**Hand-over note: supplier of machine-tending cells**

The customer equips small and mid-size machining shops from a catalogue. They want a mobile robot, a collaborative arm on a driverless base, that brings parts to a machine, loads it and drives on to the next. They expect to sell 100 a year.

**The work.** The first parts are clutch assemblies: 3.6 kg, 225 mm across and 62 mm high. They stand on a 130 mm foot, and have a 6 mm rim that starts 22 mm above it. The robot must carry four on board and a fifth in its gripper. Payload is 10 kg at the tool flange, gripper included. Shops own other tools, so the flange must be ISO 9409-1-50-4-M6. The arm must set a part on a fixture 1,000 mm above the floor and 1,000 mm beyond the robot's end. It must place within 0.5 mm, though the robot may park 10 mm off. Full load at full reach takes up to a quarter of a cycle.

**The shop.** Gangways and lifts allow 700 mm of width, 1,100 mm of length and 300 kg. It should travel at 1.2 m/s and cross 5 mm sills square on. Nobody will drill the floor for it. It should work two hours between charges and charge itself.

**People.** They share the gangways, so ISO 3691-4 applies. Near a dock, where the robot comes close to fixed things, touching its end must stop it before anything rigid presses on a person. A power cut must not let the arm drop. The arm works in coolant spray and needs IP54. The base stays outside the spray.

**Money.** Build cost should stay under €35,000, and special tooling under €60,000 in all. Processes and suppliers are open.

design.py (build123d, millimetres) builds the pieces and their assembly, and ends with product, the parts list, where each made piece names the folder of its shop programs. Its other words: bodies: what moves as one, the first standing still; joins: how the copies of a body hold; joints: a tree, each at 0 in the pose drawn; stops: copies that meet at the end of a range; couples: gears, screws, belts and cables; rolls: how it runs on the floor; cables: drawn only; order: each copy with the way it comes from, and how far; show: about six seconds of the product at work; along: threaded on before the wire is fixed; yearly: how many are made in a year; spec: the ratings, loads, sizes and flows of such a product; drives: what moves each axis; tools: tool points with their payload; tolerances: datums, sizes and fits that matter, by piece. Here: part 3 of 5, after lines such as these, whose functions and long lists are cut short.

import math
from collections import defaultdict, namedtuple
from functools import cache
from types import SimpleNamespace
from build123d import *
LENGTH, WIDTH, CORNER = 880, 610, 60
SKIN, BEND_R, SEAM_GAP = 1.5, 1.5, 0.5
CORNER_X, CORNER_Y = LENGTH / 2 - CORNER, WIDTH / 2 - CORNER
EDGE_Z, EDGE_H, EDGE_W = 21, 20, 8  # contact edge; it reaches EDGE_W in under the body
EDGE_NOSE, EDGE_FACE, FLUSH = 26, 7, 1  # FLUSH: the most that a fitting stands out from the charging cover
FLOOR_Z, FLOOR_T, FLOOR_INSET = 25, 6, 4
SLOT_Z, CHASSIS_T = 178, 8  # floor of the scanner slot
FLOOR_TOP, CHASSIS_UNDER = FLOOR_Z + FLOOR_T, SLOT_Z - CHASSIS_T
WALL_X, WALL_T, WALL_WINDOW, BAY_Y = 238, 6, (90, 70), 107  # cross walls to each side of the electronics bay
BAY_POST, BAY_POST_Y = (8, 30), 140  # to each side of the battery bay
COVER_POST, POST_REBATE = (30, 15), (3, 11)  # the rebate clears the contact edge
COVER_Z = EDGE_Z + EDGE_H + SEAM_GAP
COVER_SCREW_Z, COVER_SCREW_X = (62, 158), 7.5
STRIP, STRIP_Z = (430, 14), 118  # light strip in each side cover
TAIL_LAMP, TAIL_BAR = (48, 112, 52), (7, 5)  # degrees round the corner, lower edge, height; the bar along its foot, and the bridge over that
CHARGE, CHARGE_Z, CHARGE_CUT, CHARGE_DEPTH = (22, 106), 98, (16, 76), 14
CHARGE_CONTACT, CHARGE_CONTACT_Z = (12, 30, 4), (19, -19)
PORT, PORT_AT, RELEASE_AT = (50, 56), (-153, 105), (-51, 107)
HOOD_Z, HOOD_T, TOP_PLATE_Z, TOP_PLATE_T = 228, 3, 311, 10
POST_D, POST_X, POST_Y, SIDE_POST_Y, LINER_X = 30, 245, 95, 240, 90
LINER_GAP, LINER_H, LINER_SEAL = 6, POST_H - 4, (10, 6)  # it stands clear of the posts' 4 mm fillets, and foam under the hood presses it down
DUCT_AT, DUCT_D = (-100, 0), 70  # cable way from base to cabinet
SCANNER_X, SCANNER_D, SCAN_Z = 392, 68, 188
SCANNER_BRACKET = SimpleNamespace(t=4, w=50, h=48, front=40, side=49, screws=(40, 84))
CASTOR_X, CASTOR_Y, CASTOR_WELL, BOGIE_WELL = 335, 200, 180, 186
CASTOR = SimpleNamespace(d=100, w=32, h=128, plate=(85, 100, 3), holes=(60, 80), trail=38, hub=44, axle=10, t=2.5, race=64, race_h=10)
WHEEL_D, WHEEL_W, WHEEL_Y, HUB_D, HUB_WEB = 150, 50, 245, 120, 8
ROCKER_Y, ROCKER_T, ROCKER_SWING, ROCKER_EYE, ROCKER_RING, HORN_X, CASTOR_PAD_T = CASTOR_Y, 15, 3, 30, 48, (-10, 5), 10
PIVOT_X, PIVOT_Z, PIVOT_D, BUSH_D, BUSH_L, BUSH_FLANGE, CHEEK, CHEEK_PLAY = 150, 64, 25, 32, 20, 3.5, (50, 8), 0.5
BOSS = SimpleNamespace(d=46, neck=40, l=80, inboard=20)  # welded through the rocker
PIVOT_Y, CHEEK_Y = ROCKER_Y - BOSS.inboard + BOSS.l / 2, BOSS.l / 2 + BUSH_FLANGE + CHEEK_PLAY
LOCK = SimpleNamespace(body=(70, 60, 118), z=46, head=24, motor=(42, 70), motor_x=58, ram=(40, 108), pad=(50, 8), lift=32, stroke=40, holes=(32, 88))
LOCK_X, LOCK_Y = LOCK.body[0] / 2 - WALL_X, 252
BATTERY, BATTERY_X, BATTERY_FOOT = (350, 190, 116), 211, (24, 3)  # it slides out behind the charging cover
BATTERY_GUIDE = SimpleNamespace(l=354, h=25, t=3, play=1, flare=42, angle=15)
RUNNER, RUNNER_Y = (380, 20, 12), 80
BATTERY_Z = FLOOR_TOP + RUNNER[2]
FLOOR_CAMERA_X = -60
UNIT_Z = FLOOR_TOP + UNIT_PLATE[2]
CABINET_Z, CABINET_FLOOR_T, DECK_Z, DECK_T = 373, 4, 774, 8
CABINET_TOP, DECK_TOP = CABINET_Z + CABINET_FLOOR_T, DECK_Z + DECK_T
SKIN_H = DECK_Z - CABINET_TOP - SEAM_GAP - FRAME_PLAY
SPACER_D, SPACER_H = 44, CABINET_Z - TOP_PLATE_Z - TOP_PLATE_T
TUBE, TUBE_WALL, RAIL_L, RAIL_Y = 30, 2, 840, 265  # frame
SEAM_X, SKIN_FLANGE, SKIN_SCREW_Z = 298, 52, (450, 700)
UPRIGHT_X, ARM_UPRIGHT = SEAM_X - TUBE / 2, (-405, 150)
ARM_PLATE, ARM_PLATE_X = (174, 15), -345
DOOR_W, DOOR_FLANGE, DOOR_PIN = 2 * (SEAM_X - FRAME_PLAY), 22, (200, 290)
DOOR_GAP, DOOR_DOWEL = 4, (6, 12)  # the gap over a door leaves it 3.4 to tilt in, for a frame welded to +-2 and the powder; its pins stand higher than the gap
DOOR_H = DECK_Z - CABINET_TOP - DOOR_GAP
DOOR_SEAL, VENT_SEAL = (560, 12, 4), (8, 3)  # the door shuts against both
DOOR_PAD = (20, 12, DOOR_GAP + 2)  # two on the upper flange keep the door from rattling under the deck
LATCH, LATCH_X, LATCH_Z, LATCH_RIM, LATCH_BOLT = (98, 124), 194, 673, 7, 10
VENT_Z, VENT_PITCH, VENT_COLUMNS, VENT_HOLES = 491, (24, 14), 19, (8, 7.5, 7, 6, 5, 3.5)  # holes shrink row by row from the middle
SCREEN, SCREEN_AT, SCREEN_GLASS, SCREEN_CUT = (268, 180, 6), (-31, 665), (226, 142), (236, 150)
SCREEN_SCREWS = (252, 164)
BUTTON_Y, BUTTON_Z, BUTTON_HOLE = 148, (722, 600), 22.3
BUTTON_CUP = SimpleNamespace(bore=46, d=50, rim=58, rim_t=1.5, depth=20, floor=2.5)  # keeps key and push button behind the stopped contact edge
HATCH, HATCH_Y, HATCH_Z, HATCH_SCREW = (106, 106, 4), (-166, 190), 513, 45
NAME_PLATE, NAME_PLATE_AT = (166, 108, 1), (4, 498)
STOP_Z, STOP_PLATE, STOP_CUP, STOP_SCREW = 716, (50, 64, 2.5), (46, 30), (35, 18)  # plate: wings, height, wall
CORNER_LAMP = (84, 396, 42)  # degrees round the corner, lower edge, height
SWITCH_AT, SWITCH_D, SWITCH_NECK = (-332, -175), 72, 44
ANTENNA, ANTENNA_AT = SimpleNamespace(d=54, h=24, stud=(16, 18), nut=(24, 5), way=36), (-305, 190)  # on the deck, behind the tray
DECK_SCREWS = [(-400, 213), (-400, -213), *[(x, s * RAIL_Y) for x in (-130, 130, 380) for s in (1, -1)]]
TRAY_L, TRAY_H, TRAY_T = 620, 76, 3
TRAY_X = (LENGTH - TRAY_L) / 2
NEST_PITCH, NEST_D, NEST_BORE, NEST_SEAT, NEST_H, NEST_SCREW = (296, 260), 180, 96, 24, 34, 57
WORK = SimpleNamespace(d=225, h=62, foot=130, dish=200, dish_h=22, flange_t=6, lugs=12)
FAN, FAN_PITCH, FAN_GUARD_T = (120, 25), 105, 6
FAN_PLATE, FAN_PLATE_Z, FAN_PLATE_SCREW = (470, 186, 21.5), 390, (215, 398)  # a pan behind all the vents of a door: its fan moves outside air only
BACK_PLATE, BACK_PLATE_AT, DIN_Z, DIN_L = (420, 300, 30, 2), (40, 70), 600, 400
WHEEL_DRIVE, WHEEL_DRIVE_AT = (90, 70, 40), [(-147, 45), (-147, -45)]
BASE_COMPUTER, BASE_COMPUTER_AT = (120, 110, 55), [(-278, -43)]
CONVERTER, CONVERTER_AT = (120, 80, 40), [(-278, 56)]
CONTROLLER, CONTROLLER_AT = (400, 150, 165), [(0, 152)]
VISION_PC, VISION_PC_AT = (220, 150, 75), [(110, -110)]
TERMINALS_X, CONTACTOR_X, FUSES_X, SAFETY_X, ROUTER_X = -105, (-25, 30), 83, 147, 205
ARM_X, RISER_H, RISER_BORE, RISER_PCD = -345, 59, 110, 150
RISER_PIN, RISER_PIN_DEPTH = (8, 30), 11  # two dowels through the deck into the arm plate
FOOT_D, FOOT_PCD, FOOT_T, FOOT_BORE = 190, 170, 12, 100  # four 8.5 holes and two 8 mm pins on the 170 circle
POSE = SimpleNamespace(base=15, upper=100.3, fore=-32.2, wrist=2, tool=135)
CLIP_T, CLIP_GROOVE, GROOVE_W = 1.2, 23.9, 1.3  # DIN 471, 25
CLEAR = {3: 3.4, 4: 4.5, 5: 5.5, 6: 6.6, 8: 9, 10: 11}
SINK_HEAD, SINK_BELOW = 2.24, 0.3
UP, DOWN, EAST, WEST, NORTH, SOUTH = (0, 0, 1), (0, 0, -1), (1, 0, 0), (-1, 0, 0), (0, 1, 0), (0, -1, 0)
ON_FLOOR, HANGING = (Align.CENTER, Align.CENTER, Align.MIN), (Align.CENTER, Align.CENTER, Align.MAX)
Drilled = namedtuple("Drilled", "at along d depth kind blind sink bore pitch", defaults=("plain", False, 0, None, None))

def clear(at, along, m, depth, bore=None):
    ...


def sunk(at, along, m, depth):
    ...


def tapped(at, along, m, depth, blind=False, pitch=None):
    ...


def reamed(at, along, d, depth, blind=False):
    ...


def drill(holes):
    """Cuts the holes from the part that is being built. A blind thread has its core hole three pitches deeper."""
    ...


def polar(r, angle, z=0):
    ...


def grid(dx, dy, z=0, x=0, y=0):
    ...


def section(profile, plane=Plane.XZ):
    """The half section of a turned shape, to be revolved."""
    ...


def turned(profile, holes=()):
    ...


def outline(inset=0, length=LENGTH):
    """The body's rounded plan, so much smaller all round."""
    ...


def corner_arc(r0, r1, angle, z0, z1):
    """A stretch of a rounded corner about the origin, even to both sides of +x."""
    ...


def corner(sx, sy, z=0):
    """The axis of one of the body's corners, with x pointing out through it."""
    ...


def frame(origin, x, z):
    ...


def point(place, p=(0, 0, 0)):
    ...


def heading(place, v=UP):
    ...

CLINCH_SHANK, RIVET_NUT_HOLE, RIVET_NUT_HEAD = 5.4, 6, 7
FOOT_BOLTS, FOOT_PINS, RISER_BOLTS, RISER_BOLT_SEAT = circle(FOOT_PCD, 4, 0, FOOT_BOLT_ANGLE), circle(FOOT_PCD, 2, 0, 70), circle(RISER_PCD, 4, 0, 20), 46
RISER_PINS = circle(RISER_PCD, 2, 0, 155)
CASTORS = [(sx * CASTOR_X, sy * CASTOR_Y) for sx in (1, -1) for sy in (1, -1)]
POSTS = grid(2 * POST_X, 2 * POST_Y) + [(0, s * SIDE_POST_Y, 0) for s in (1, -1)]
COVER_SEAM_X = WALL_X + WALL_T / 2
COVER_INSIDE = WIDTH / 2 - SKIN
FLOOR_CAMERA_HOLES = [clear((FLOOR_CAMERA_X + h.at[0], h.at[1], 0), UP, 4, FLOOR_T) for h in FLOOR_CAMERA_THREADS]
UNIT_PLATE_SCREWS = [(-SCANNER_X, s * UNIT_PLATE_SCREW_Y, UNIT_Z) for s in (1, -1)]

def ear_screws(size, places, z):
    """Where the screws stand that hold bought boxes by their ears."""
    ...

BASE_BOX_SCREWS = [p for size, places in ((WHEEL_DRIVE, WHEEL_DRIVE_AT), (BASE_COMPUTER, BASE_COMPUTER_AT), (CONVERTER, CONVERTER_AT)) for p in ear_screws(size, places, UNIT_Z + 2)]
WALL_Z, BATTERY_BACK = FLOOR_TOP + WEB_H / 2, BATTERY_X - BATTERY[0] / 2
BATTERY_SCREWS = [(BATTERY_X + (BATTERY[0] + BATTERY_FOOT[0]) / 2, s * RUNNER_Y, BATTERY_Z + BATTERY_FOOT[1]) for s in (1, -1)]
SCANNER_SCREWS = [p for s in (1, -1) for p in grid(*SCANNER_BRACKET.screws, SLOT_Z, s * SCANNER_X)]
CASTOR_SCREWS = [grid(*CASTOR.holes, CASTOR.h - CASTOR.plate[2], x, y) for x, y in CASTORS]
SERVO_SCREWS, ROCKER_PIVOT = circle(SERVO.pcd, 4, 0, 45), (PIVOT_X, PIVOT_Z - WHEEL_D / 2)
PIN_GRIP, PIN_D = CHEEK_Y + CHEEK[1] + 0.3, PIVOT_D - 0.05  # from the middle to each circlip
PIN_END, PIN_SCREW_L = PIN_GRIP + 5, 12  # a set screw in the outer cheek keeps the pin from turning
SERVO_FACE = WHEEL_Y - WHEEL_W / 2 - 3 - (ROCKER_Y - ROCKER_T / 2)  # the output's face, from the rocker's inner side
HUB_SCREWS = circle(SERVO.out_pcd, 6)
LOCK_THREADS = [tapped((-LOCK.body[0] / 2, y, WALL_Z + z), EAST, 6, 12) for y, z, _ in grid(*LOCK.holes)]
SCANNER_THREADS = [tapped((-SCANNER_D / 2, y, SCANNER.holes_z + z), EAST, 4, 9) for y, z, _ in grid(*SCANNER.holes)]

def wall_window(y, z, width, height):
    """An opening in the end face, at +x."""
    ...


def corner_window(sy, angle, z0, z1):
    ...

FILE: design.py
TAIL_LENSES = (TAIL_LAMP[1], TAIL_LAMP[1] + TAIL_BAR[0]), (TAIL_LAMP[1] + sum(TAIL_BAR), sum(TAIL_LAMP[1:]))


def end_cover(openings):
    outer, inner = outline(), outline(SKIN)
    with BuildPart() as cover:
        with BuildSketch(Plane.XY.offset(COVER_Z)):
            add(outer)
            add(inner, mode=Mode.SUBTRACT)
            split(bisect_by=Plane.YZ.offset(COVER_SEAM_X + SEAM_GAP))
        extrude(amount=SLOT_Z - COVER_Z)
        add([*[corner_window(-1, TAIL_LAMP[0], *lens) for lens in TAIL_LENSES], *openings], mode=Mode.SUBTRACT)
        drill([clear((COVER_SEAM_X + COVER_SCREW_X, s * WIDTH / 2, z), (0, -s, 0), 4, SKIN) for s in (1, -1) for z in COVER_SCREW_Z])
    return cover.part


def make_charging_cover():
    return end_cover([wall_window(0, CHARGE_Z, *CHARGE_CUT), wall_window(*PORT_AT, PORT[0] - 8, PORT[1] - 8), Solid.make_cylinder(BUTTON_HOLE / 2, 10, Plane((LENGTH / 2 - 5, *RELEASE_AT), z_dir=EAST))])


def make_plain_cover():
    return end_cover([])


def make_charge_block():
    """Sunk into the cover, on which its thin rim bears."""
    with BuildPart() as block:
        Box(*CHARGE, FLUSH, align=ON_FLOOR)
        Box(CHARGE_CUT[0] - 0.8, CHARGE_CUT[1] - 0.8, CHARGE_DEPTH, align=HANGING)
        with Locations(*[(0, z, FLUSH) for z in CHARGE_CONTACT_Z]):
            Box(*CHARGE_CONTACT, align=HANGING, mode=Mode.SUBTRACT)
    return block.part


@cache
def make_charge_contact():
    with BuildPart() as contact:
        Box(*CHARGE_CONTACT, align=HANGING)
    return contact.part


def make_release_switch():
    """A lock barrel, sunk in its rim: nothing on it can be pressed."""
    with BuildPart() as switch:
        revolve(section([(0, -16), (11, -16), (11, 0), (14, 0), (14, FLUSH, 0.5), (8, FLUSH), (8, -1), (0, -1)]), Axis.Z)
        Box(2, 9, 12, align=HANGING, mode=Mode.SUBTRACT)  # for the key
    return switch.part


@cache
def make_panel_insert(width, height, rim, proud, deep):
    """A bought unit that is bonded into a panel by its rim."""
    with BuildPart() as insert:
        with BuildSketch():
            RectangleRounded(width, height, min(5, height / 2 - 0.5))
        extrude(amount=proud)
        Box(width - 2 * rim - 0.8, height - 2 * rim - 0.8, deep, align=HANGING)
    return insert.part


@cache
def make_side_cover():
    with BuildPart() as cover:
        with BuildSketch():
            with Locations((0, COVER_Z)):
                Rectangle(2 * (COVER_SEAM_X - SEAM_GAP), SLOT_Z - COVER_Z, align=(Align.CENTER, Align.MIN))
            with Locations((0, STRIP_Z)):
                Rectangle(STRIP[0] - 6, STRIP[1] - 6, mode=Mode.SUBTRACT)
            with Locations(*[(s * (COVER_SEAM_X - COVER_SCREW_X), z) for s in (1, -1) for z in COVER_SCREW_Z]):
                Circle(CLEAR[4] / 2, mode=Mode.SUBTRACT)
        extrude(amount=SKIN)
    return cover.part


@cache
def make_corner_lamp(angle, *lenses):
    """Each lens is its lower and upper edge."""
    with BuildPart() as lamp:
        add(corner_arc(CORNER - SKIN - 3, CORNER - SKIN, angle + 5, lenses[0][0] - 3, lenses[-1][1] + 3))
        add([corner_arc(CORNER - SKIN, CORNER + 0.5, 0.95 * angle, low + 0.3, high - 0.3) for low, high in lenses])
    return lamp.part


def liner_plan(r):
    """Eight sides, this far outside the posts' axes."""
    half = [(POST_X, -POST_Y), (POST_X, POST_Y), (LINER_X, SIDE_POST_Y), (-LINER_X, SIDE_POST_Y)]
    with BuildSketch() as plan:
        Polygon(*half, *[(-x, -y) for x, y in half], align=None)
        offset(amount=r)
    return plan.sketch


def liner_band(width, height):
    inner, outer = (liner_plan(POST_D / 2 + LINER_GAP + (SKIN + s * width) / 2) for s in (-1, 1))
    with BuildPart() as band:
        extrude(outer, height)
        extrude(inner, height, mode=Mode.SUBTRACT)
    return band.part


def make_slot_liner():
    return liner_band(SKIN, LINER_H)


def make_liner_seal():
    return liner_band(*LINER_SEAL)


def rim(length, thickness, height):
    outer, inner = outline(0, length), outline(thickness, length)
    with BuildPart() as band:
        extrude(outer, height)
        extrude(inner, height, mode=Mode.SUBTRACT)
    return band.part


def make_hood_skirt():
    return rim(LENGTH, HOOD_T, TOP_PLATE_Z - HOOD_Z)


def base_lid(inset, thickness):
    plan = outline(inset)
    with BuildPart() as lid:
        with BuildSketch():
            add(plan)
            with Locations(*POSTS):
                Circle(CLEAR[10] / 2, mode=Mode.SUBTRACT)
            with Locations(DUCT_AT):
                Circle(DUCT_D / 2, mode=Mode.SUBTRACT)
        extrude(amount=thickness)
    return lid.part


def make_hood_lid():
    return base_lid(HOOD_T, HOOD_T)


def make_top_plate():
    return base_lid(0, TOP_PLATE_T)


SPACER_PROFILE = [(6, 0, 0.5), (SPACER_D / 2, 0, 1), (SPACER_D / 2, SPACER_H, 1), (6, SPACER_H, 0.5)]


@cache
def make_spacer():
    return turned(SPACER_PROFILE)


DUCT_BORE, DUCT_NECK, DUCT_BODY = DUCT_D - 7, DUCT_D - 1.4, DUCT_D + 6
DUCT_PROFILE = [(DUCT_BORE / 2, -14, 1), (DUCT_NECK / 2, -14, 1), (DUCT_NECK / 2, 0), (DUCT_BODY / 2, 0), (DUCT_BODY / 2, SPACER_H - 0.3), (DUCT_NECK / 2, SPACER_H - 0.3),
                (DUCT_NECK / 2, SPACER_H + 7, 1), (DUCT_BORE / 2, SPACER_H + 7, 1)]


def make_cable_duct():
    return turned(DUCT_PROFILE)


# ================================================================ cabinet
CROSS_RAIL_L, UPRIGHT_L = 2 * RAIL_Y - TUBE, DECK_Z - CABINET_TOP - 2 * TUBE
ARM_UPRIGHT_L = DECK_Z - ARM_PLATE[1] - CABINET_TOP - TUBE
FAN_PLATE_SCREWS = [(s * FAN_PLATE_SCREW[0], FAN_PLATE_SCREW[1]) for s in (1, -1)]


def square_tube(length, holes=()):
    """Along z, about the origin."""
    with BuildPart() as tube:
        with BuildSketch():
            RectangleRounded(TUBE, TUBE, 2 * TUBE_WALL)
            RectangleRounded(TUBE - 2 * TUBE_WALL, TUBE - 2 * TUBE_WALL, TUBE_WALL, mode=Mode.SUBTRACT)
        extrude(amount=length / 2, both=True)
        if holes:
            drill(holes)
    return tube.part


def rivet_nut_hole(at, along):
    return Drilled(at, along, RIVET_NUT_HOLE, TUBE_WALL, sink=RIVET_NUT_HEAD)


# The long rails have y up and z along the cabinet
TOP_RAIL_HOLES = [*[rivet_nut_hole((0, TUBE / 2, x), SOUTH) for x, y in DECK_SCREWS if y == RAIL_Y], *[Drilled((0, -TUBE / 2, s * LATCH_X), NORTH, LATCH_BOLT + 1.5, TUBE_WALL) for s in (1, -1)]]
BOTTOM_RAIL_HOLES = [rivet_nut_hole((TUBE / 2, z - CABINET_TOP - TUBE / 2, x), WEST) for x, z in FAN_PLATE_SCREWS]
UPRIGHT_Z = (CABINET_TOP + DECK_Z) / 2
# The skin's screws bear on the near wall; head and driver pass through the far one
UPRIGHT_HOLES = [h for z in SKIN_SCREW_Z for h in (clear((TUBE / 2, 0, z - UPRIGHT_Z), WEST, 4, TUBE_WALL + 1), Drilled((-TUBE / 2, 0, z - UPRIGHT_Z), EAST, 10, TUBE_WALL + 1))]


@cache
def make_top_rail():
    return square_tube(RAIL_L, TOP_RAIL_HOLES)


@cache
def make_bottom_rail():
    return square_tube(RAIL_L, BOTTOM_RAIL_HOLES)


@cache
def make_cross_rail():
    return square_tube(CROSS_RAIL_L)


@cache
def make_upright():
    return square_tube(UPRIGHT_L, UPRIGHT_HOLES)


@cache
def make_arm_upright():
    return square_tube(ARM_UPRIGHT_L)


CABINET_BOX_SCREWS = ear_screws(CONTROLLER, CONTROLLER_AT, CABINET_TOP + 2) + ear_screws(VISION_PC, VISION_PC_AT, CABINET_TOP + 2)
BACK_PLATE_SCREWS = [(BACK_PLATE_AT[0] + x, BACK_PLATE_AT[1] - 19, CABINET_TOP + BACK_PLATE[3]) for x in (-190, 0, 190)]

DOOR_PINS = grid(2 * DOOR_PIN[0], 2 * DOOR_PIN[1], CABINET_Z)
CABINET_FLOOR_HOLES = [*[tapped((x, y, CABINET_FLOOR_T), DOWN, 4, CABINET_FLOOR_T) for x, y, _ in CABINET_BOX_SCREWS + BACK_PLATE_SCREWS],
                       *[reamed((x, y, CABINET_FLOOR_T), DOWN, DOOR_DOWEL[0], CABINET_FLOOR_T) for x, y, _ in DOOR_PINS]]


def make_cabinet_floor():
    plate = base_lid(0, CABINET_FLOOR_T)
    with BuildPart() as floor:
        add(plate)
        drill(CABINET_FLOOR_HOLES)
    return floor.part


ARM_WAY_D = 60
ARM_PLATE_HOLES = [*[tapped((ARM_X + x, y, ARM_PLATE[1]), DOWN, 10, ARM_PLATE[1]) for x, y, _ in RISER_BOLTS], *[tapped((x, y, ARM_PLATE[1]), DOWN, 4, ARM_PLATE[1]) for x, y in DECK_SCREWS if abs(y) != RAIL_Y],
                   *[reamed((ARM_X + x, y, ARM_PLATE[1]), DOWN, RISER_PIN[0], ARM_PLATE[1]) for x, y, _ in RISER_PINS]]


def make_arm_plate():
    with BuildPart() as plate:
        with BuildSketch():
            with Locations((ARM_PLATE_X, 0)):
                Rectangle(ARM_PLATE[0], CROSS_RAIL_L)
            with Locations((ARM_X, 0)):
                Circle(ARM_WAY_D / 2, mode=Mode.SUBTRACT)
            with Locations(SWITCH_AT):
                Circle(SWITCH_D / 2 - 4, mode=Mode.SUBTRACT)
            with Locations(ANTENNA_AT):
                Circle(ANTENNA.way / 2, mode=Mode.SUBTRACT)
        extrude(amount=ARM_PLATE[1])
        drill(ARM_PLATE_HOLES)
    return plate.part


NESTS = grid(*NEST_PITCH, DECK_TOP + TRAY_T, TRAY_X)
NEST_SCREWS = [(x + s * NEST_SCREW, y) for x, y, _ in NESTS for s in (1, -1)]
DECK_HOLES = [*[sunk((x, y, DECK_T), DOWN, 4, DECK_T) for x, y in DECK_SCREWS], *[tapped((x, y, DECK_T), DOWN, 5, DECK_T) for x, y in NEST_SCREWS]]


def make_deck():
    plan = outline()
    with BuildPart() as deck:
        with BuildSketch():
            add(plan)
            with Locations((ARM_X, 0)):
                Circle(ARM_WAY_D / 2, mode=Mode.SUBTRACT)
                with Locations(*RISER_BOLTS, *RISER_PINS):
                    Circle(CLEAR[10] / 2, mode=Mode.SUBTRACT)
            with Locations(SWITCH_AT):
                Circle(SWITCH_NECK / 2 + 0.2, mode=Mode.SUBTRACT)
            with Locations(ANTENNA_AT):
                Circle(ANTENNA.stud[0] / 2 + 0.3, mode=Mode.SUBTRACT)
        extrude(amount=DECK_T)
        drill(DECK_HOLES)
    return deck.part


def make_tray_rim():
    return rim(TRAY_L, TRAY_T, TRAY_H)


def make_tray_floor():
    plan = outline(TRAY_T, TRAY_L)
    with BuildPart() as floor:
        with BuildSketch():
            add(plan)
            with Locations(*[(x - TRAY_X, y) for x, y in NEST_SCREWS]):
                Circle(CLEAR[5] / 2, mode=Mode.SUBTRACT)
        extrude(amount=TRAY_T)
    return floor.part


NEST_MOUTH = WORK.foot / 2 + (NEST_H - NEST_SEAT) * (WORK.dish - WORK.foot) / 2 / WORK.dish_h
NEST_PROFILE = [(NEST_BORE / 2, 0), (NEST_D / 2, 0), (NEST_D / 2, NEST_H, 2), (NEST_MOUTH + 0.3, NEST_H), (WORK.foot / 2 + 0.3, NEST_SEAT), (NEST_BORE / 2, NEST_SEAT, 1)]
NEST_HOLES = [sunk((s * NEST_SCREW, 0, NEST_SEAT), DOWN, 5, NEST_SEAT) for s in (1, -1)]


@cache
def make_nest():
    return turned(NEST_PROFILE, NEST_HOLES)


STOP_WINDOW = (58, STOP_Z - 26, STOP_Z + 26)
STOP_SCREWS = [*[((CORNER_X - STOP_SCREW[0], WIDTH / 2, STOP_Z + s * STOP_SCREW[1]), NORTH) for s in (1, -1)], *[((LENGTH / 2, CORNER_Y - STOP_SCREW[0], STOP_Z + s * STOP_SCREW[1]), EAST) for s in (1, -1)]]
SKIN_Z = CABINET_TOP + SEAM_GAP


def end_skin(windows=(), holes=()):
    """A skin round the cabinet's +x end, with a flange turned in at each door seam."""
    outer, inner, notch = outline(), outline(SKIN), TUBE + 3
    with BuildPart() as skin:
        with BuildSketch(Plane.XY.offset(SKIN_Z)):
            for plan, inset, mode in ((outer, 0, Mode.ADD), (inner, SKIN, Mode.SUBTRACT)):
                with BuildSketch(mode=mode) as end:
                    add(plan)
                    split(bisect_by=Plane.YZ.offset(SEAM_X + inset))
                    fillet(end.vertices().group_by(Axis.X)[0], BEND_R + SKIN - inset)
            Rectangle(2 * (SEAM_X + 5), WIDTH - 2 * SKIN_FLANGE, mode=Mode.SUBTRACT)
        extrude(amount=SKIN_H)
        with Locations((0, 0, CABINET_TOP), (0, 0, DECK_Z)):
            Box(2 * (SEAM_X + 5), 2 * RAIL_Y + TUBE + 4, 2 * notch, mode=Mode.SUBTRACT)  # for the long rails
        add([corner_window(1, *STOP_WINDOW), *[corner_window(s, CORNER_LAMP[0], CORNER_LAMP[1], sum(CORNER_LAMP[1:])) for s in (1, -1)], *windows], mode=Mode.SUBTRACT)
        drill([*[Drilled((SEAM_X, s * RAIL_Y, z), EAST, CLINCH_SHANK, SKIN) for s in (1, -1) for z in SKIN_SCREW_Z], *[Drilled(p, tuple(-Vector(out)), CLINCH_SHANK, SKIN) for p, out in STOP_SCREWS], *holes])
    return skin.part


HATCH_SCREWS = [(y, HATCH_Z + s * HATCH_SCREW) for y in HATCH_Y for s in (1, -1)]
SCREEN_FIXINGS = [p[:2] for p in grid(*SCREEN_SCREWS, 0, *SCREEN_AT)]


def make_screen_skin():
    return end_skin([wall_window(*SCREEN_AT, *SCREEN_CUT), *[wall_window(y, HATCH_Z, HATCH[0] - 24, HATCH[1] - 36) for y in HATCH_Y]],
                    [Drilled((LENGTH / 2, y, z), WEST, d, SKIN) for d, places in ((BUTTON_CUP.d + 0.4, [(BUTTON_Y, z) for z in BUTTON_Z]), (CLINCH_SHANK, HATCH_SCREWS), (CLEAR[3], SCREEN_FIXINGS)) for y, z in places])


def make_arm_end_skin():
    return end_skin()


@cache
def make_hatch():
    with BuildPart() as hatch:
        with BuildSketch():
            RectangleRounded(*HATCH[:2], 4)
        extrude(amount=HATCH[2])
        drill(HATCH_HOLES)
    return hatch.part


HATCH_HOLES = [sunk((0, s * HATCH_SCREW, HATCH[2]), DOWN, 4, HATCH[2]) for s in (1, -1)]


def make_name_plate():
    with BuildPart() as plate:
        with BuildSketch():
            RectangleRounded(*NAME_PLATE[:2], 3)
        extrude(amount=NAME_PLATE[2])
    return plate.part


SCREEN_THREADS = [tapped(p, DOWN, 3, 5) for p in grid(*SCREEN_SCREWS, SCREEN[2])]  # in its face, which lies against the skin's inside


def make_screen():
    with BuildPart() as screen:
        with BuildSketch():
            RectangleRounded(*SCREEN[:2], 6)
        extrude(amount=SCREEN[2])
        chamfer(screen.edges().group_by(Axis.Z)[-1], 1)
        Box(SCREEN_CUT[0] - 1, SCREEN_CUT[1] - 1, 36, align=HANGING)
        with Locations((0, 0, SCREEN[2])):
            Box(SCREEN_GLASS[0] + 2.4, SCREEN_GLASS[1] + 2.4, 2, align=HANGING, mode=Mode.SUBTRACT)  # room round the glass
        drill(SCREEN_THREADS)
    return screen.part


def make_screen_glass():
    with BuildPart() as glass:
        Box(*SCREEN_GLASS, 1.5, align=ON_FLOOR)
    return glass.part


STOP_SEAT = CORNER - STOP_CUP[1]


@cache
def make_stop_plate():
    """About the corner's axis, for the corner at +x +y: two wings and a cup that guards the button."""
    wing, height, wall = STOP_PLATE
    diagonal = Plane((0, 0, 0), z_dir=(1, 1, 0))
    with BuildPart() as cup:
        with Locations(diagonal.offset(STOP_SEAT - wall)):
            Cylinder(STOP_CUP[0] / 2 + 2, CORNER, align=ON_FLOOR)
        Cylinder(CORNER + 1, height, mode=Mode.INTERSECT)
    with BuildPart() as plate:
        with BuildSketch():
            with Locations((-CORNER_X, -CORNER_Y)):
                RectangleRounded(LENGTH + 2 * wall, WIDTH + 2 * wall, CORNER + wall)
                RectangleRounded(LENGTH, WIDTH, CORNER, mode=Mode.SUBTRACT)
            with Locations((-wing, -wing)):
                Rectangle(3 * CORNER, 3 * CORNER, align=(Align.MIN, Align.MIN), mode=Mode.INTERSECT)
        extrude(amount=height / 2, both=True)
        add(cup.part)
        with Locations(diagonal.offset(STOP_SEAT)):
            Cylinder(STOP_CUP[0] / 2, CORNER, align=ON_FLOOR, mode=Mode.SUBTRACT)
            Cylinder(BUTTON_HOLE / 2, 2 * wall + 2, mode=Mode.SUBTRACT)
        drill([clear(tuple(Vector(p) - Vector(CORNER_X, CORNER_Y, STOP_Z)), out, 4, wall) for p, out in STOP_SCREWS])
    return plate.part


@cache
def make_stop_button():
    return turned([(0, -16), (11, -16), (11, 0), (14.7, 0), (14.7, 11, 1), (9, 11), (9, 18), (15, 20), (15, 33, 3), (0, 35)])


@cache
def make_push_button():
    return turned([(0, -16), (11, -16), (11, 0), (14.7, 0), (14.7, 10, 1.5), (11, 10), (11, 13, 1), (0, 13)])


@cache
def make_button_cup():
    """Bonded into the skin by its rim; the button is clamped to its floor."""
    c, hole = BUTTON_CUP, BUTTON_HOLE / 2
    return turned([(hole, -c.depth - c.floor), (c.d / 2, -c.depth - c.floor, 1), (c.d / 2, 0), (c.rim / 2, 0), (c.rim / 2, c.rim_t, 0.5), (c.bore / 2, c.rim_t, 0.5), (c.bore / 2, -c.depth), (hole, -c.depth)])


def make_key_switch():
    body = make_push_button()
    with BuildPart() as switch:
        add(body)
        with Locations((0, 0, 13)):
            Box(5, 22, 10, align=ON_FLOOR)
    return switch.part


@cache
def make_contact_block():
    with BuildPart() as block:
        Box(28, 34, 28, align=HANGING)
    return block.part


def make_main_switch():
    with BuildPart() as switch:
        revolve(section([(0, -70), (SWITCH_NECK / 2, -70), (SWITCH_NECK / 2, 0), (SWITCH_D / 2, 0), (SWITCH_D / 2, 16, 2), (0, 16)]), Axis.Z)
        with BuildSketch(Plane.XY.offset(16)):
            SlotOverall(SWITCH_D - 6, 16, 45)
        extrude(amount=12)
    return switch.part


def make_antenna():
    a, (stud, length) = ANTENNA, ANTENNA.stud
    with BuildPart() as antenna:
        revolve(section([(0, -length), (stud / 2, -length, 1), (stud / 2, 0), (a.d / 2, 0), (a.d / 2 - 1, a.h), (0, a.h)]), Axis.Z)
        fillet(antenna.edges().sort_by(Axis.Z)[-1], 8)
    return antenna.part


def make_antenna_nut():
    with BuildPart() as nut:
        with BuildSketch():
            RegularPolygon(ANTENNA.nut[0] / 2, 6)
            Circle(ANTENNA.stud[0] / 2, mode=Mode.SUBTRACT)
        extrude(amount=ANTENNA.nut[1])
    return nut.part


VENTS = [((k - (count - 1) / 2) * VENT_PITCH[0], VENT_Z - CABINET_TOP + row * VENT_PITCH[1], VENT_HOLES[abs(row)])
         for row in range(1 - len(VENT_HOLES), len(VENT_HOLES)) for count in [VENT_COLUMNS - abs(row) % 2 - 2 * (abs(row) // 4)] for k in range(count)]


def pan(width, height, flange, openings):
    """A sheet with its face on z = 0 and y up from the lower edge; four flanges turn toward -z."""
    r = BEND_R + SKIN
    with BuildPart() as sheet:
        with BuildSketch():
            with Locations((0, height / 2)):
                Rectangle(width - 2 * r, height - 2 * r)
            add(openings, mode=Mode.SUBTRACT)
        extrude(amount=-SKIN)
        for out, half, length in ((EAST, width / 2, height), (WEST, width / 2, height), (NORTH, height / 2, width), (SOUTH, height / 2, width)):
            with BuildSketch(Plane(Vector(0, height / 2, -r) + Vector(out) * (half - r), x_dir=out, z_dir=Vector(out).cross(Vector(UP)))):
                Circle(r)
                Circle(BEND_R, mode=Mode.SUBTRACT)
                Rectangle(r, r, align=(Align.MIN, Align.MIN), mode=Mode.INTERSECT)
                with Locations((BEND_R, 0)):
                    Rectangle(SKIN, flange - r, align=(Align.MIN, Align.MAX))
            extrude(amount=length / 2 - r, both=True)
    return sheet.part


@cache
def make_door():
    with BuildSketch() as openings:
        with Locations((LATCH_X, LATCH_Z - CABINET_TOP), (-LATCH_X, LATCH_Z - CABINET_TOP)):
            Rectangle(LATCH[0] - 2 * LATCH_RIM, LATCH[1] - 2 * LATCH_RIM)
        for d in VENT_HOLES:
            with Locations(*[(x, y) for x, y, size in VENTS if size == d]):
                Circle(d / 2)
    sheet = pan(DOOR_W, DOOR_H, DOOR_FLANGE, openings.sketch)
    with BuildPart() as door:
        add(sheet)
        drill([Drilled((s * DOOR_PIN[0], 0, DOOR_PIN[1] - WIDTH / 2), NORTH, DOOR_DOWEL[0] + 1, SKIN) for s in (1, -1)])
    return door.part


@cache
def make_vent_seal():
    """Foam strip, laid as a frame where the fan plate's edges meet the door."""
    width, thickness = VENT_SEAL
    with BuildPart() as seal:
        with BuildSketch():
            for s, mode in ((1, Mode.ADD), (-1, Mode.SUBTRACT)):
                Rectangle(FAN_PLATE[0] - SKIN + s * width, FAN_PLATE[1] - SKIN + s * width, mode=mode)
        extrude(amount=-thickness)
    return seal.part


@cache
def make_foam(size):
    with BuildPart() as foam:
        Box(*size, align=ON_FLOOR)
    return foam.part


LATCH_DEPTH = WIDTH / 2 - RAIL_Y


@cache
def make_latch():
    width, height = LATCH[0] - 2 * LATCH_RIM - 0.6, LATCH[1] - 2 * LATCH_RIM - 0.6
    with BuildPart() as latch:
        with BuildSketch():
            RectangleRounded(*LATCH, 4)
        extrude(amount=3)
        Box(width, height, LATCH_DEPTH + 9, align=HANGING)
        with Locations((0, 0, 3)):
            Box(width - 8, height - 8, 1.5, align=HANGING, mode=Mode.SUBTRACT)  # paddle
            with Locations((0, -34)):
                Box(width - 16, 26, 22, align=HANGING, mode=Mode.SUBTRACT)  # finger pocket
        drill([Drilled((0, height / 2, -LATCH_DEPTH), SOUTH, LATCH_BOLT + 0.05, height)])
    return latch.part


@cache
def make_fan_plate():
    with BuildSketch() as openings:
        with Locations((0, VENT_Z - FAN_PLATE_Z)):
            Circle(FAN[0] / 2 - 3)
        with Locations(*grid(FAN_PITCH, FAN_PITCH, y=VENT_Z - FAN_PLATE_Z), *[(x, z - FAN_PLATE_Z) for x, z in FAN_PLATE_SCREWS]):
            Circle(CLEAR[4] / 2)
    return pan(*FAN_PLATE, openings.sketch)


FAN_THREADS = [tapped(p, DOWN, 4, FAN[1]) for p in grid(FAN_PITCH, FAN_PITCH)]


@cache
def make_fan():  # drawn as one piece
    with BuildPart() as fan:
        with BuildSketch():
            RectangleRounded(FAN[0], FAN[0], 6)
            Circle(FAN[0] / 2 - 3, mode=Mode.SUBTRACT)
        extrude(amount=-FAN[1])
        Cylinder(21, FAN[1], align=HANGING)
        with PolarLocations(38, 4, 45):
            Box(44, 4, 3, align=HANGING)  # struts
        with Locations((0, 0, -14)):
            with PolarLocations(36, 7):
                Box(36, 22, 1.5, rotation=(35, 0, 0))  # blades
        drill(FAN_THREADS)
    return fan.part


@cache
def make_fan_guard():  # the filter mat in it is left out
    with BuildPart() as guard:
        with BuildSketch():
            RectangleRounded(FAN[0], FAN[0], 6)
            with GridLocations(0, 8, 1, 12):
                Rectangle(FAN_PITCH - 12, 6, mode=Mode.SUBTRACT)
            with Locations(*grid(FAN_PITCH, FAN_PITCH)):
                Circle(CLEAR[4] / 2, mode=Mode.SUBTRACT)
        extrude(amount=FAN_GUARD_T)
    return guard.part


DIN_SCREW_X = (-192, 23, 192)
BACK_PLATE_HOLES = [Drilled((x, -BACK_PLATE[3], DIN_Z - CABINET_TOP), NORTH, CLINCH_SHANK, BACK_PLATE[3]) for x in DIN_SCREW_X]


def make_back_plate():
    length, height, foot, t = BACK_PLATE
    with BuildPart() as plate:
        with BuildSketch(Plane.YZ) as side:
            Polygon((-foot, 0), (0, 0), (0, height), (-t, height), (-t, t), (-foot, t), align=None)
            for y, r in ((0, 2 * t), (-t, t)):
                fillet(side.vertices().sort_by_distance((y, -y, 0))[0], r)
        extrude(amount=length / 2, both=True)
        drill([*BACK_PLATE_HOLES, *[clear((x - BACK_PLATE_AT[0], y - BACK_PLATE_AT[1], t), DOWN, 4, t) for x, y, _ in BACK_PLATE_SCREWS]])
    return plate.part


def make_din_rail():  # EN 60715, 35 x 7.5
    with BuildPart() as rail:
        with BuildSketch(Plane.YZ):
            Polygon((-13.5, 0), (13.5, 0), (13.5, 6.5), (17.5, 6.5), (17.5, 7.5), (12.5, 7.5), (12.5, 1), (-12.5, 1), (-12.5, 7.5), (-17.5, 7.5), (-17.5, 6.5), (-13.5, 6.5), align=None)
        extrude(amount=DIN_L / 2, both=True)
        drill([clear((x, 0, 1), DOWN, 4, 1) for x in DIN_SCREW_X])
    return rail.part


@cache
def make_module(size):
    """A bought unit that clips over the rail's lips; its terminals lie along its upper and lower faces."""
    width, height, depth = size
    with BuildPart() as module:
        with BuildSketch(Plane.YZ):
            Polygon((-height / 2, 3), (height / 2, 3), (height / 2, depth - 16), (height / 2 - 14, depth - 16), (height / 2 - 14, depth), (14 - height / 2, depth), (14 - height / 2, depth - 16), (-height / 2, depth - 16), align=None)
            Polygon((-16.5, 3), (16.5, 3), (16.5, 6.5), (17.5, 6.5), (17.5, 7.5), (-17.5, 7.5), (-17.5, 6.5), (-16.5, 6.5), align=None, mode=Mode.SUBTRACT)
        extrude(amount=width / 2, both=True)
    return module.part


# ================================================================ where each copy stands, and the order in which it goes in
PLACES, BODIES, JOINS, JOINTS, COUPLES, DRIVES = defaultdict(list), defaultdict(list, frame=[]), [], [], [], []
FLIP = Rot(180, 0, 0)


def stand(piece, body, *places):
    """Gives the piece a copy at each place, on that body, and returns the copies' names."""
    first = len(PLACES[piece]) + 1
    PLACES[piece] += places
    names = [f"{piece}-{first + k}" for k in range(len(places))]
    BODIES[body] += names
    return names


def put(copies, way=None, travel=0):
    return {"put": list(copies), "from": list(way), "travel": travel} if way else {"put": list(copies)}


def sprung(copies):
    return {"put": list(copies), "in_place": "opened"}


def aside(name, steps, way, travel):
    return [{"group": name, "steps": steps}, put(["@" + name], way, travel)]


def join(how, first, *others):
    JOINS.extend([a, b, how] for a in first for group in others for b in group)


def seat(at, out=UP):
    return Location(Plane(at, z_dir=out))


def led(copies, *moves):
    return {"put": list(copies), "path": [list(move) for move in moves]}


def screw_in(piece, body, seats, travel=40, then=()):
    """Screws at these seats; those that point the same way go in at one step. then: the rest of their way, where it isn't straight."""
    ways = defaultdict(list)
    for name, place in zip(stand(piece, body, *seats), seats):
        ways[tuple(round(v, 6) for v in heading(place))].append(name)
    return [led(names, Vector(way) * travel, *then) if then else put(names, way, travel) for way, names in ways.items()]


def seats(place, holes):
    """The seats of the screws that pass through these holes."""
    return [place * seat(h.at, -Vector(h.along)) * Pos(0, 0, -(h.bore[1] if h.bore else SINK_BELOW if h.sink else 0)) for h in holes]


def hinge(name, on, moves, place, **more):
    JOINTS.append({"name": name, "type": "hinge", "on": on, "moves": moves, "at": point(place), "axis": heading(place), **more})


def fit_chassis():
    floor = stand("Chassis floor", "frame", Pos(0, 0, FLOOR_Z))
    walls = stand("Cross wall", "frame", *[frame((-WALL_X, s * BAY_Y, WALL_Z), (0, s, 0), WEST) for s in (1, -1)])
    bay_posts = stand("Bay post", "frame", *[Pos(COVER_SEAM_X, s * BAY_POST_Y, FLOOR_TOP) for s in (1, -1)])
    runners = stand("Battery runner", "frame", *[Pos(BATTERY_BACK, s * RUNNER_Y, FLOOR_TOP) for s in (1, -1)])
    guides = stand("Battery guide", "frame", *[frame((BATTERY_BACK, s * (BATTERY[1] / 2 + BATTERY_GUIDE.play), FLOOR_TOP + BATTERY_GUIDE.h / 2), EAST, (0, 0, s)) for s in (1, -1)])
    cover_posts = stand("Cover post", "frame", *[Pos(x, y, FLOOR_TOP) * Rot(0, 0, 0 if y > 0 else 180) for x, y, _ in grid(2 * COVER_SEAM_X, 2 * COVER_INSIDE - COVER_POST[1])])
    cheeks = stand("Pivot cheek", "frame", *[frame((PIVOT_X, s * PIVOT_Y + y, FLOOR_TOP), EAST, SOUTH) for s in (1, -1) for y in (-CHEEK_Y, CHEEK_Y + CHEEK[1])])
    deck = stand("Chassis deck", "frame", Pos(0, 0, CHASSIS_UNDER))
    posts = stand("Post", "frame", *[Pos(x, y, SLOT_Z) for x, y, _ in POSTS])
    join("weld", floor + deck, walls, bay_posts, cover_posts, cheeks)  # MIG fillets, stitched
    join("weld", deck, posts)
    join("weld", floor, runners, guides)
    return [put(floor), put(runners + guides + walls + bay_posts, UP, 20), put(cover_posts, UP, 150), put(cheeks, UP, 150), put(deck, UP, 20), put(posts, UP, 20)]


def fit_castors():
    """The front castors are screwed to the rockers, the rear ones through blocks to the deck."""
    steps, c = [], CASTOR
    for k, ((x, y), body) in enumerate(zip(CASTORS, ("left rocker", "right rocker", "frame", "frame")), 1):
        top = Pos(x, y, c.h)
        axle = top * Pos(-c.trail, 0, c.d / 2 - c.h) * Rot(-90, 0, 0)
        washers = [seat(p, DOWN) for p in CASTOR_SCREWS[k - 1]]
        hinge(f"castor swivel {k}", body, f"castor fork {k}", top)
        hinge(f"castor roll {k}", f"castor fork {k}", f"castor wheel {k}", axle)
        if body == "frame":
            steps.append(put(stand("Castor block", body, top), DOWN, 160))
        steps += [put(stand("Castor plate", body, top) + stand("Castor fork", f"castor fork {k}", top) + stand("Castor wheel", f"castor wheel {k}", axle), DOWN, 120),
                  *screw_in("Castor washer", body, washers, 160), *screw_in("Castor screw" if body == "frame" else "Front castor screw", body, [place * Pos(0, 0, 1.6) for place in washers], 160)]
    return steps


STOPS = []


def fit_drive(side, s):
    """The bare rocker slides in from the front, the servo from the side and the wheel from below."""
    body, wheel, out = f"{side} rocker", f"{side} wheel", (0, s, 0)
    gear = frame((0, s * (ROCKER_Y - ROCKER_T / 2), WHEEL_D / 2), (-s, 0, 0), out)
    pivot, hub = frame((PIVOT_X, s * PIVOT_Y, PIVOT_Z), EAST, out), gear * Pos(0, 0, SERVO_FACE)
    rocker = stand("Rocker", body, frame((0, s * ROCKER_Y + ROCKER_T / 2, WHEEL_D / 2), EAST, SOUTH))
    boss, pad = stand("Pivot boss", body, pivot * Pos(0, 0, -BOSS.l / 2)), stand("Castor pad", body, Pos(CASTOR_X, s * CASTOR_Y, CASTOR.h))
    bushes = stand("Pivot bush", body, pivot * Pos(0, 0, BOSS.l / 2), pivot * FLIP * Pos(0, 0, BOSS.l / 2))
    servo = stand("Wheel servo", body, gear) + stand("Wheel servo output", wheel, gear)
    centre, tyre = stand("Wheel hub", wheel, hub), stand("Tyre", wheel, hub * Pos(0, 0, 3))
    join("weld", rocker, boss, pad)  # MIG, all round; the boss is reamed afterwards
    pin, clips = stand("Pivot pin", "frame", pivot), stand("Circlip", "frame", pivot * Pos(0, 0, PIN_GRIP), pivot * Pos(0, 0, -PIN_GRIP - CLIP_T))
    join("press", boss, bushes)
    join("snap", pin, clips)  # they spring into their grooves
    join("press", centre, tyre)  # on a knurl
    hinge(body, "frame", body, seat(point(pivot), SOUTH), range=[-ROCKER_SWING, ROCKER_SWING])  # wheel and castor follow 17 mm of step or dip between them
    hinge(wheel, body, wheel, seat(point(hub), NORTH))
    STOPS.extend({"joint": body, "at": at, "between": [*rocker, "Chassis deck-1"]} for at in (-ROCKER_SWING, ROCKER_SWING))
    DRIVES.append({"joint": wheel, "by": servo, "rated": 18, "peak": 53, "speed": 1150, "brake": True})  # 1.5 m/s
    return [*aside(body, [put(rocker), put(boss, out, 40), put(pad, DOWN, 20), put(bushes[:1], out, 30), put(bushes[1:], (0, -s, 0), 30)], EAST, 500),
            put(pin, out, 160), sprung(clips), *screw_in("Pivot screw", "frame", [pivot * seat((PIN_D / 2 + PIN_SCREW_L, 0, CHEEK_Y + CHEEK[1] / 2), EAST)]),
            led(servo, (0, -s * 26, 0), (-125, 0, 0), (0, s * 330, 0)), *screw_in("Wheel servo screw", body, [gear * Pos(x, y, ROCKER_T) for x, y, _ in SERVO_SCREWS], 130),
            {"group": wheel, "steps": [put(centre), put(tyre, out, 60)]}, led(["@" + wheel], (0, s * 4, 0), (0, 0, -160)),
            *screw_in("Hub screw", wheel, [hub * Pos(x, y, HUB_WEB) for x, y, _ in HUB_SCREWS], 100)]


def fit_lock(side, s):
    """It comes in from the side, past the cover post."""
    name, place = f"{side} floor lock", Pos(LOCK_X, s * LOCK_Y, 0)
    lock = stand("Floor lock", "frame", place) + stand("Floor lock ram", name, place * Pos(0, 0, LOCK.lift))
    JOINTS.append({"name": name, "type": "slide", "on": "frame", "moves": name, "at": point(place, (0, 0, WALL_Z)), "axis": DOWN, "range": [0, LOCK.stroke]})
    DRIVES.append({"joint": name, "by": lock, "rated": 500, "peak": 800, "speed": 10, "brake": True})  # its screw locks itself
    return [led(lock, (14, 0, 0), (0, s * 120, 0)), *screw_in("Floor lock screw", "frame", [place * seat(h.at, WEST) * Pos(0, 0, WALL_T) for h in LOCK_THREADS])]


def fit_scanner(k, turn):
    under, plane = (turn * Pos(SCANNER_X, 0, z) for z in (CHASSIS_UNDER, SCAN_Z))
    steps = [put(stand("Scanner bracket", "frame", under)), put(stand("Laser scanner", "frame", plane), heading(turn, EAST), 90),
             *screw_in("Sensor screw", "frame", [plane * seat(h.at, WEST) * Pos(0, 0, SCANNER_BRACKET.t) for h in SCANNER_THREADS])]
    return [{"group": f"scanner {k}", "steps": steps}, led([f"@scanner {k}"], (0, 0, -94), heading(turn, (130, 0, 0)))]


def panel_button(piece, place, panel=SKIN):
    """A 22 mm button, its nut and its contacts; place is on the panel's face."""
    out = heading(place)
    back = tuple(-v for v in out)
    return [put(stand(piece, "frame", place), out, 50), put(stand(piece + " nut", "frame", place * Pos(0, 0, -panel - 6)), back, 30), put(stand(piece + " contacts", "frame", place * Pos(0, 0, -16)), back, 30)]


def end_face(y, z, proud=0):
    return frame((LENGTH / 2 + proud, y, z), NORTH, EAST)


def fit_base():
    units = [put(stand("Electronics plate", "frame", Pos(0, 0, FLOOR_TOP)))]
    for piece, places in (("Wheel drive", WHEEL_DRIVE_AT), ("Base computer", BASE_COMPUTER_AT), ("Converter", CONVERTER_AT)):
        units.append(put(stand(piece, "frame", *[Pos(x, y, UNIT_Z) for x, y in places]), UP, 20))
    steps = [put(stand("Floor camera", "frame", Pos(FLOOR_CAMERA_X, 0, FLOOR_TOP)), UP, 170), *screw_in("Sensor screw", "frame", seats(Pos(0, 0, FLOOR_Z), FLOOR_CAMERA_HOLES), 20),
             *aside("electronics", units + screw_in("Floor screw", "frame", [Pos(*p) for p in BASE_BOX_SCREWS], 80), WEST, 380), *screw_in("Plate screw", "frame", [Pos(*p) for p in UNIT_PLATE_SCREWS], 170),
             *fit_scanner(1, Rot(0, 0, 0)), *fit_scanner(2, Rot(0, 0, 180)),
             *screw_in("Scanner screw", "frame", [Pos(*p) for p in SCANNER_SCREWS], 100),
             put(stand("Battery", "frame", Pos(BATTERY_X, 0, BATTERY_Z)), EAST, 420), *screw_in("Battery screw", "frame", [Pos(*p) for p in BATTERY_SCREWS], 40, [(70, 0, 0)])]
    for turn, piece in ((Rot(0, 0, 0), "Charging cover"), (Rot(0, 0, 180), "Plain cover")):
        out = heading(turn, EAST)
        edge, cover, lamp = stand("Contact edge", "frame", turn * Pos(0, 0, EDGE_Z)), stand(piece, "frame", turn), stand("Tail lamp", "frame", turn * corner(1, -1))
        join("glue", edge, ["Chassis floor-1"])
        join("glue", cover, lamp)
        dressed = [put(cover), put(lamp, heading(turn * corner(1, -1), WEST), 30)]
        if piece == "Charging cover":
            block, port = stand("Charge block", "frame", end_face(0, CHARGE_Z)), stand("Service port", "frame", end_face(*PORT_AT))
            contacts = stand("Charge contact", "frame", *[end_face(0, CHARGE_Z + z, FLUSH) for z in CHARGE_CONTACT_Z])
            join("glue", cover, port, block)
            join("glue", block, contacts)  # potted
            dressed += [put(block + contacts, EAST, 30), put(port, EAST, 40), *panel_button("Release switch", end_face(*RELEASE_AT))]
        steps += [put(edge, out, 450), *aside(piece.lower(), dressed, out, 220)]
    for turn in (Rot(0, 0, 0), Rot(0, 0, 180)):
        side, out = turn * frame((0, -COVER_INSIDE, 0), EAST, SOUTH), heading(turn, SOUTH)
        cover, strip = stand("Side cover", "frame", side), stand("Light strip", "frame", side * Pos(0, STRIP_Z, SKIN))
        join("glue", cover, strip)
        steps += [put(cover, out, 20), put(strip, out, 20),
                  *screw_in("Cover screw", "frame", [side * Pos(s * COVER_SEAM_X + x, z, SKIN) for s in (1, -1) for x in (COVER_SCREW_X, -COVER_SCREW_X) for z in COVER_SCREW_Z])]
    lid, skirt = stand("Hood lid", "frame", Pos(0, 0, TOP_PLATE_Z - HOOD_T)), stand("Hood skirt", "frame", Pos(0, 0, HOOD_Z))
    foam = stand("Liner seal", "frame", Pos(0, 0, TOP_PLATE_Z - HOOD_T - LINER_SEAL[1]))
    join("weld", lid, skirt)  # TIG, stitched inside
    join("glue", lid, foam)
    return steps + [put(stand("Slot liner", "frame", Pos(0, 0, SLOT_Z)), UP, 140), *aside("hood", [put(lid), put(skirt, DOWN, 20), put(foam, DOWN, 100)], UP, 100),
                    put(stand("Top plate", "frame", Pos(0, 0, TOP_PLATE_Z)), UP, 20),
                    put(stand("Spacer", "frame", *[Pos(x, y, CABINET_Z - SPACER_H) for x, y, _ in POSTS]) + stand("Cable duct", "frame", Pos(*DUCT_AT, CABINET_Z - SPACER_H)), UP, 30)]


RAIL_FACE = frame((0, BACK_PLATE_AT[1] - BACK_PLATE[3], DIN_Z), EAST, SOUTH)

def fit_cabinet():
    low, high = CABINET_TOP + TUBE / 2, DECK_Z - TUBE / 2
    lying = lambda s, z: frame((0, s * RAIL_Y, z), (0, s, 0), (s, 0, 0))
    floor = stand("Cabinet floor", "frame", Pos(0, 0, CABINET_Z))
    bottom = stand("Bottom rail", "frame", lying(1, low), lying(-1, low))
    sills = stand("Cross rail", "frame", *[frame((x, 0, low), EAST, NORTH) for x in (UPRIGHT_X, -UPRIGHT_X, ARM_UPRIGHT[0])])
    uprights = stand("Upright", "frame", *[Pos(*p) * Rot(0, 0, 0 if p[0] > 0 else 180) for p in grid(2 * UPRIGHT_X, 2 * RAIL_Y, UPRIGHT_Z)])
    props = stand("Arm upright", "frame", *[Pos(ARM_UPRIGHT[0], s * ARM_UPRIGHT[1], CABINET_TOP + TUBE + ARM_UPRIGHT_L / 2) for s in (1, -1)])
    top = stand("Top rail", "frame", *[frame((0, s * RAIL_Y, high), NORTH, EAST) for s in (1, -1)])
    beams = stand("Cross rail", "frame", *[frame((x, 0, high), EAST, NORTH) for x in (UPRIGHT_X, ARM_PLATE_X + (ARM_PLATE[0] + TUBE) / 2)])
    plate = stand("Arm plate", "frame", Pos(0, 0, DECK_Z - ARM_PLATE[1]))
    join("weld", floor, bottom, sills)  # MIG
    join("weld", bottom, sills)
    join("weld", top, beams, plate)
    for k in (0, 1):
        join("weld", uprights[k::2], [bottom[k], top[k]])
    join("weld", props, sills[2:], plate)
    join("weld", plate, beams[1:])
    welded = [put(floor), put(bottom, UP, 40), put(sills, UP, 40), put(uprights + props, UP, 40), put(top, UP, 40), put(beams, UP, 40), put(plate, UP, 40)]
    for k, s in enumerate((1, -1)):
        over = stand("Rivet nut", "frame", *[Pos(x, y, DECK_Z) for x, y in DECK_SCREWS if y == s * RAIL_Y])
        beside = stand("Rivet nut", "frame", *[seat((x, s * (RAIL_Y + TUBE / 2), z), (0, s, 0)) for x, z in FAN_PLATE_SCREWS])
        join("crimp", top[k:k + 1], over)  # set with a rivet nut tool, after coating
        join("crimp", bottom[k:k + 1], beside)
        welded += [put(over, UP, 20), put(beside, (0, s, 0), 40)]
    pins = stand("Door pin", "frame", *[Pos(*p) for p in DOOR_PINS])
    join("press", floor, pins)
    welded.append(put(pins, DOWN, 20))
    back = stand("Back plate", "frame", Pos(*BACK_PLATE_AT, CABINET_TOP))
    nuts = stand("Clinch nut", "frame", *[seat((BACK_PLATE_AT[0] + x, BACK_PLATE_AT[1], DIN_Z), NORTH) for x in DIN_SCREW_X])
    join("press", back, nuts)
    steps = [*aside("cabinet frame", welded, UP, 20), *screw_in("Cabinet bolt", "frame", [Pos(x, y, CABINET_TOP) for x, y, _ in POSTS], 130, [(120, 0, 0), (0, 0, 400)]),
             put(stand("Arm controller", "frame", Pos(*CONTROLLER_AT[0], CABINET_TOP)) + stand("Vision computer", "frame", Pos(*VISION_PC_AT[0], CABINET_TOP)), UP, 400),
             *screw_in("Floor screw", "frame", [Pos(*p) for p in CABINET_BOX_SCREWS], 200),
             *aside("back plate", [put(back), put(nuts, NORTH, 15)], UP, 400), *screw_in("Floor screw", "frame", [Pos(*p) for p in BACK_PLATE_SCREWS], 100)]
    din = RAIL_FACE * Pos(BACK_PLATE_AT[0], 0, 0)
    rail = stand("Mounting rail", "frame", din)
    steps += [put(rail, SOUTH, 400), *screw_in("Cover screw", "frame", [din * Pos(x, 0, 1) for x in DIN_SCREW_X])]
    for piece, places in (("Terminal block", [TERMINALS_X]), ("Contactor", CONTACTOR_X), ("Fuse block", [FUSES_X]), ("Safety controller", [SAFETY_X]), ("Router", [ROUTER_X])):
        for x in places:
            module = stand(piece, "frame", RAIL_FACE * Pos(x, 0, 0))
            join("clamp", module, rail)  # its own spring clip
            steps.append(put(module, EAST, 560))
    # The first fan blows filtered air in; the second is turned over, and draws it out past the arm controller
    for turn, blowing, rail in ((Rot(0, 0, 0), Pos(), top[1:]), (Rot(0, 0, 180), Pos(0, 0, -FAN[1]) * FLIP, top[:1])):
        side, out = turn * frame((0, -RAIL_Y - TUBE / 2, 0), EAST, SOUTH), heading(turn, SOUTH)
        face, seal = side * Pos(0, VENT_Z, 0), stand("Door seal", "frame", side * Pos(0, DECK_Z - DOOR_SEAL[1] / 2, 0))
        join("glue", rail, seal)
        fan = [put(stand("Fan", "frame", face * blowing)), put(stand("Fan plate", "frame", side * Pos(0, FAN_PLATE_Z, 0) * Rot(0, 180, 0)), out, 20), put(stand("Fan guard", "frame", face * Pos(0, 0, SKIN)), out, 40),
               *screw_in("Fan screw", "frame", [face * Pos(*p) for p in grid(FAN_PITCH, FAN_PITCH, SKIN + FAN_GUARD_T)])]
        steps += [*aside(f"fan on {rail[0]}".lower(), fan, out, 80), *screw_in("Fan screw", "frame", [side * Pos(x, z, SKIN) for x, z in FAN_PLATE_SCREWS]), put(seal, out, 40)]
    return steps


def fit_skin(piece, turn):
    skin, out = stand(piece, "frame", turn), heading(turn, EAST)
    nuts = [turn * seat((SEAM_X + SKIN, s * RAIL_Y, z), EAST) for s in (1, -1) for z in SKIN_SCREW_Z] + [turn * seat(p, -Vector(way)) * Pos(0, 0, SKIN) for p, way in STOP_SCREWS]
    nuts += [seat((LENGTH / 2 - SKIN, y, z), WEST) for y, z in HATCH_SCREWS if piece == "Screen skin"]
    steps = [put(skin), *screw_in("Clinch nut", "frame", nuts, 15)]
    join("press", skin, [name for step in steps[1:] for name in step["put"]])
    for s in (1, -1):
        lamp = stand("Corner lamp", "frame", turn * corner(1, s))
        join("glue", skin, lamp)
        steps.append(put(lamp, heading(turn * corner(1, s), WEST), 20))
    stop = turn * corner(1, 1, STOP_Z)
    steps += [put(stand("Stop plate", "frame", turn * Pos(CORNER_X, CORNER_Y, STOP_Z)), heading(stop, EAST), 80),
              *screw_in("Cover screw", "frame", [turn * seat(p, way) * Pos(0, 0, STOP_PLATE[2]) for p, way in STOP_SCREWS]),
              *panel_button("Stop button", stop * frame((STOP_SEAT, 0, 0), NORTH, EAST), STOP_PLATE[2])]
    if piece == "Screen skin":
        screen, plate = end_face(*SCREEN_AT, -SKIN - SCREEN[2]), stand("Name plate", "frame", end_face(*NAME_PLATE_AT))
        cups = stand("Button cup", "frame", *[end_face(BUTTON_Y, z) for z in BUTTON_Z])
        key, button = [end_face(BUTTON_Y, z, -BUTTON_CUP.depth) for z in BUTTON_Z]
        join("glue", skin, plate, cups)
        display, glass = stand("Touchscreen", "frame", screen), stand("Touchscreen glass", "frame", screen * Pos(0, 0, SCREEN[2] - 2))
        join("glue", display, glass)  # as bought
        steps += [put(display + glass, WEST, 50),
                  *screw_in("Screen screw", "frame", [seat((LENGTH / 2, y, z), EAST) for y, z in SCREEN_FIXINGS]), put(cups, EAST, 40),
                  *panel_button("Key switch", key, BUTTON_CUP.floor), *panel_button("Push button", button, BUTTON_CUP.floor),
                  put(plate + stand("Hatch", "frame", *[end_face(y, HATCH_Z) for y in HATCH_Y]), EAST, 20),
                  *screw_in("Hatch screw", "frame", [place for y in HATCH_Y for place in seats(end_face(y, HATCH_Z), HATCH_HOLES)])]
    screws = [screw_in("Unit screw", "frame", [turn * seat((SEAM_X - TUBE_WALL, s * RAIL_Y, z), WEST) for z in SKIN_SCREW_Z], 45, [heading(turn, (0, s * 80, 0))]) for s in (1, -1)]
    return aside(piece.lower(), steps, out, 160) + screws[0] + screws[1]


def fit_deck():
    deck, floor, band = stand("Deck", "frame", Pos(0, 0, DECK_Z)), stand("Tray floor", "frame", Pos(TRAY_X, 0, DECK_TOP)), stand("Tray rim", "frame", Pos(TRAY_X, 0, DECK_TOP))
    switch, riser = stand("Main switch", "frame", Pos(*SWITCH_AT, DECK_TOP)), Pos(ARM_X, 0, DECK_TOP)
    foot = riser * Pos(0, 0, RISER_H)
    dowels = stand("Riser pin", "frame", *[riser * Pos(x, y, RISER_PIN_DEPTH - RISER_PIN[1]) for x, y, _ in RISER_PINS])
    join("weld", floor, band)  # TIG, all round inside
    join("press", ["Arm plate-1"], dowels)
    steps = [*aside("deck", [put(deck), put(switch, UP, 90), put(stand("Main switch nut", "frame", Pos(*SWITCH_AT, DECK_Z - 8)), DOWN, 80),
                             put(stand("Antenna", "frame", Pos(*ANTENNA_AT, DECK_TOP)), UP, 30), put(stand("Antenna nut", "frame", Pos(*ANTENNA_AT, DECK_Z - ANTENNA.nut[1])), DOWN, 30)], UP, 90),
             *screw_in("Deck screw", "frame", seats(Pos(0, 0, DECK_Z), [h for h in DECK_HOLES if h.sink])), *aside("tray", [put(floor), put(band, UP, 20)], UP, 20),
             put(stand("Nest", "frame", *[Pos(*p) for p in NESTS]), UP, 90), *screw_in("Nest screw", "frame", [place for p in NESTS for place in seats(Pos(*p), NEST_HOLES)], 100),
             put(dowels, UP, 40), put(stand("Riser", "frame", riser), UP, 90), *screw_in("Riser bolt", "frame", [riser * Pos(x, y, RISER_BOLT_SEAT) for x, y, _ in RISER_BOLTS], 100)]
    pins = stand("Foot pin", "frame", *[foot * Pos(x, y, -12) for x, y, _ in FOOT_PINS])
    join("press", ["Riser-1"], pins)
    return steps + [put(pins, UP, 30), put(stand("Foot", "frame", foot), UP, 30), *screw_in("Foot bolt", "frame", [foot * Pos(x, y, FOOT_T) for x, y, _ in FOOT_BOLTS], 60)]


def fit_door(k, turn):
    # A door stands on two pins, and tilts out and lifts off when both paddles draw their bolts down. The bolts come in their latches and snap home;
    # here the door is part of the frame, and the bolts go in last
    face, out = turn * frame((0, -WIDTH / 2, CABINET_TOP), EAST, SOUTH), heading(turn, SOUTH)
    places = [face * Pos(s * LATCH_X, LATCH_Z - CABINET_TOP, 0) for s in (1, -1)]
    door, latches = stand("Door", "frame", face), stand("Door latch", "frame", *places)
    bolts = stand("Door latch bolt", "frame", *[place * Pos(0, 24, -LATCH_DEPTH) * Rot(-90, 0, 0) for place in places])
    seal = stand("Vent seal", "frame", face * Pos(0, FAN_PLATE_Z + FAN_PLATE[1] / 2 - CABINET_TOP, -SKIN))
    join("clamp", door, latches)  # their own clips
    pads = stand("Door pad", "frame", *[face * frame((s * LATCH_X, DOOR_H, -DOOR_PAD[1]), EAST, NORTH) for s in (1, -1)])
    join("glue", door, seal, pads)
    return [{"group": f"door {k}", "steps": [put(door), put(latches, out, 60), put(seal, heading(turn, NORTH), 30), put(pads, UP, 10)]},
            {"put": [f"@door {k}"], "turn": {"at": point(face), "axis": heading(face, EAST), "angle": 10}, "path": [[0, 0, 6.5], list(Vector(out) * 60)]}, led(bolts, (0, 0, -138), heading(turn, (0, 90, 0)), (0, 0, 260))]


def leaning(angle):
    """The direction in the arm's plane that rises by this angle."""
    return Vector(polar(math.cos(math.radians(angle)), POSE.base, math.sin(math.radians(angle))))
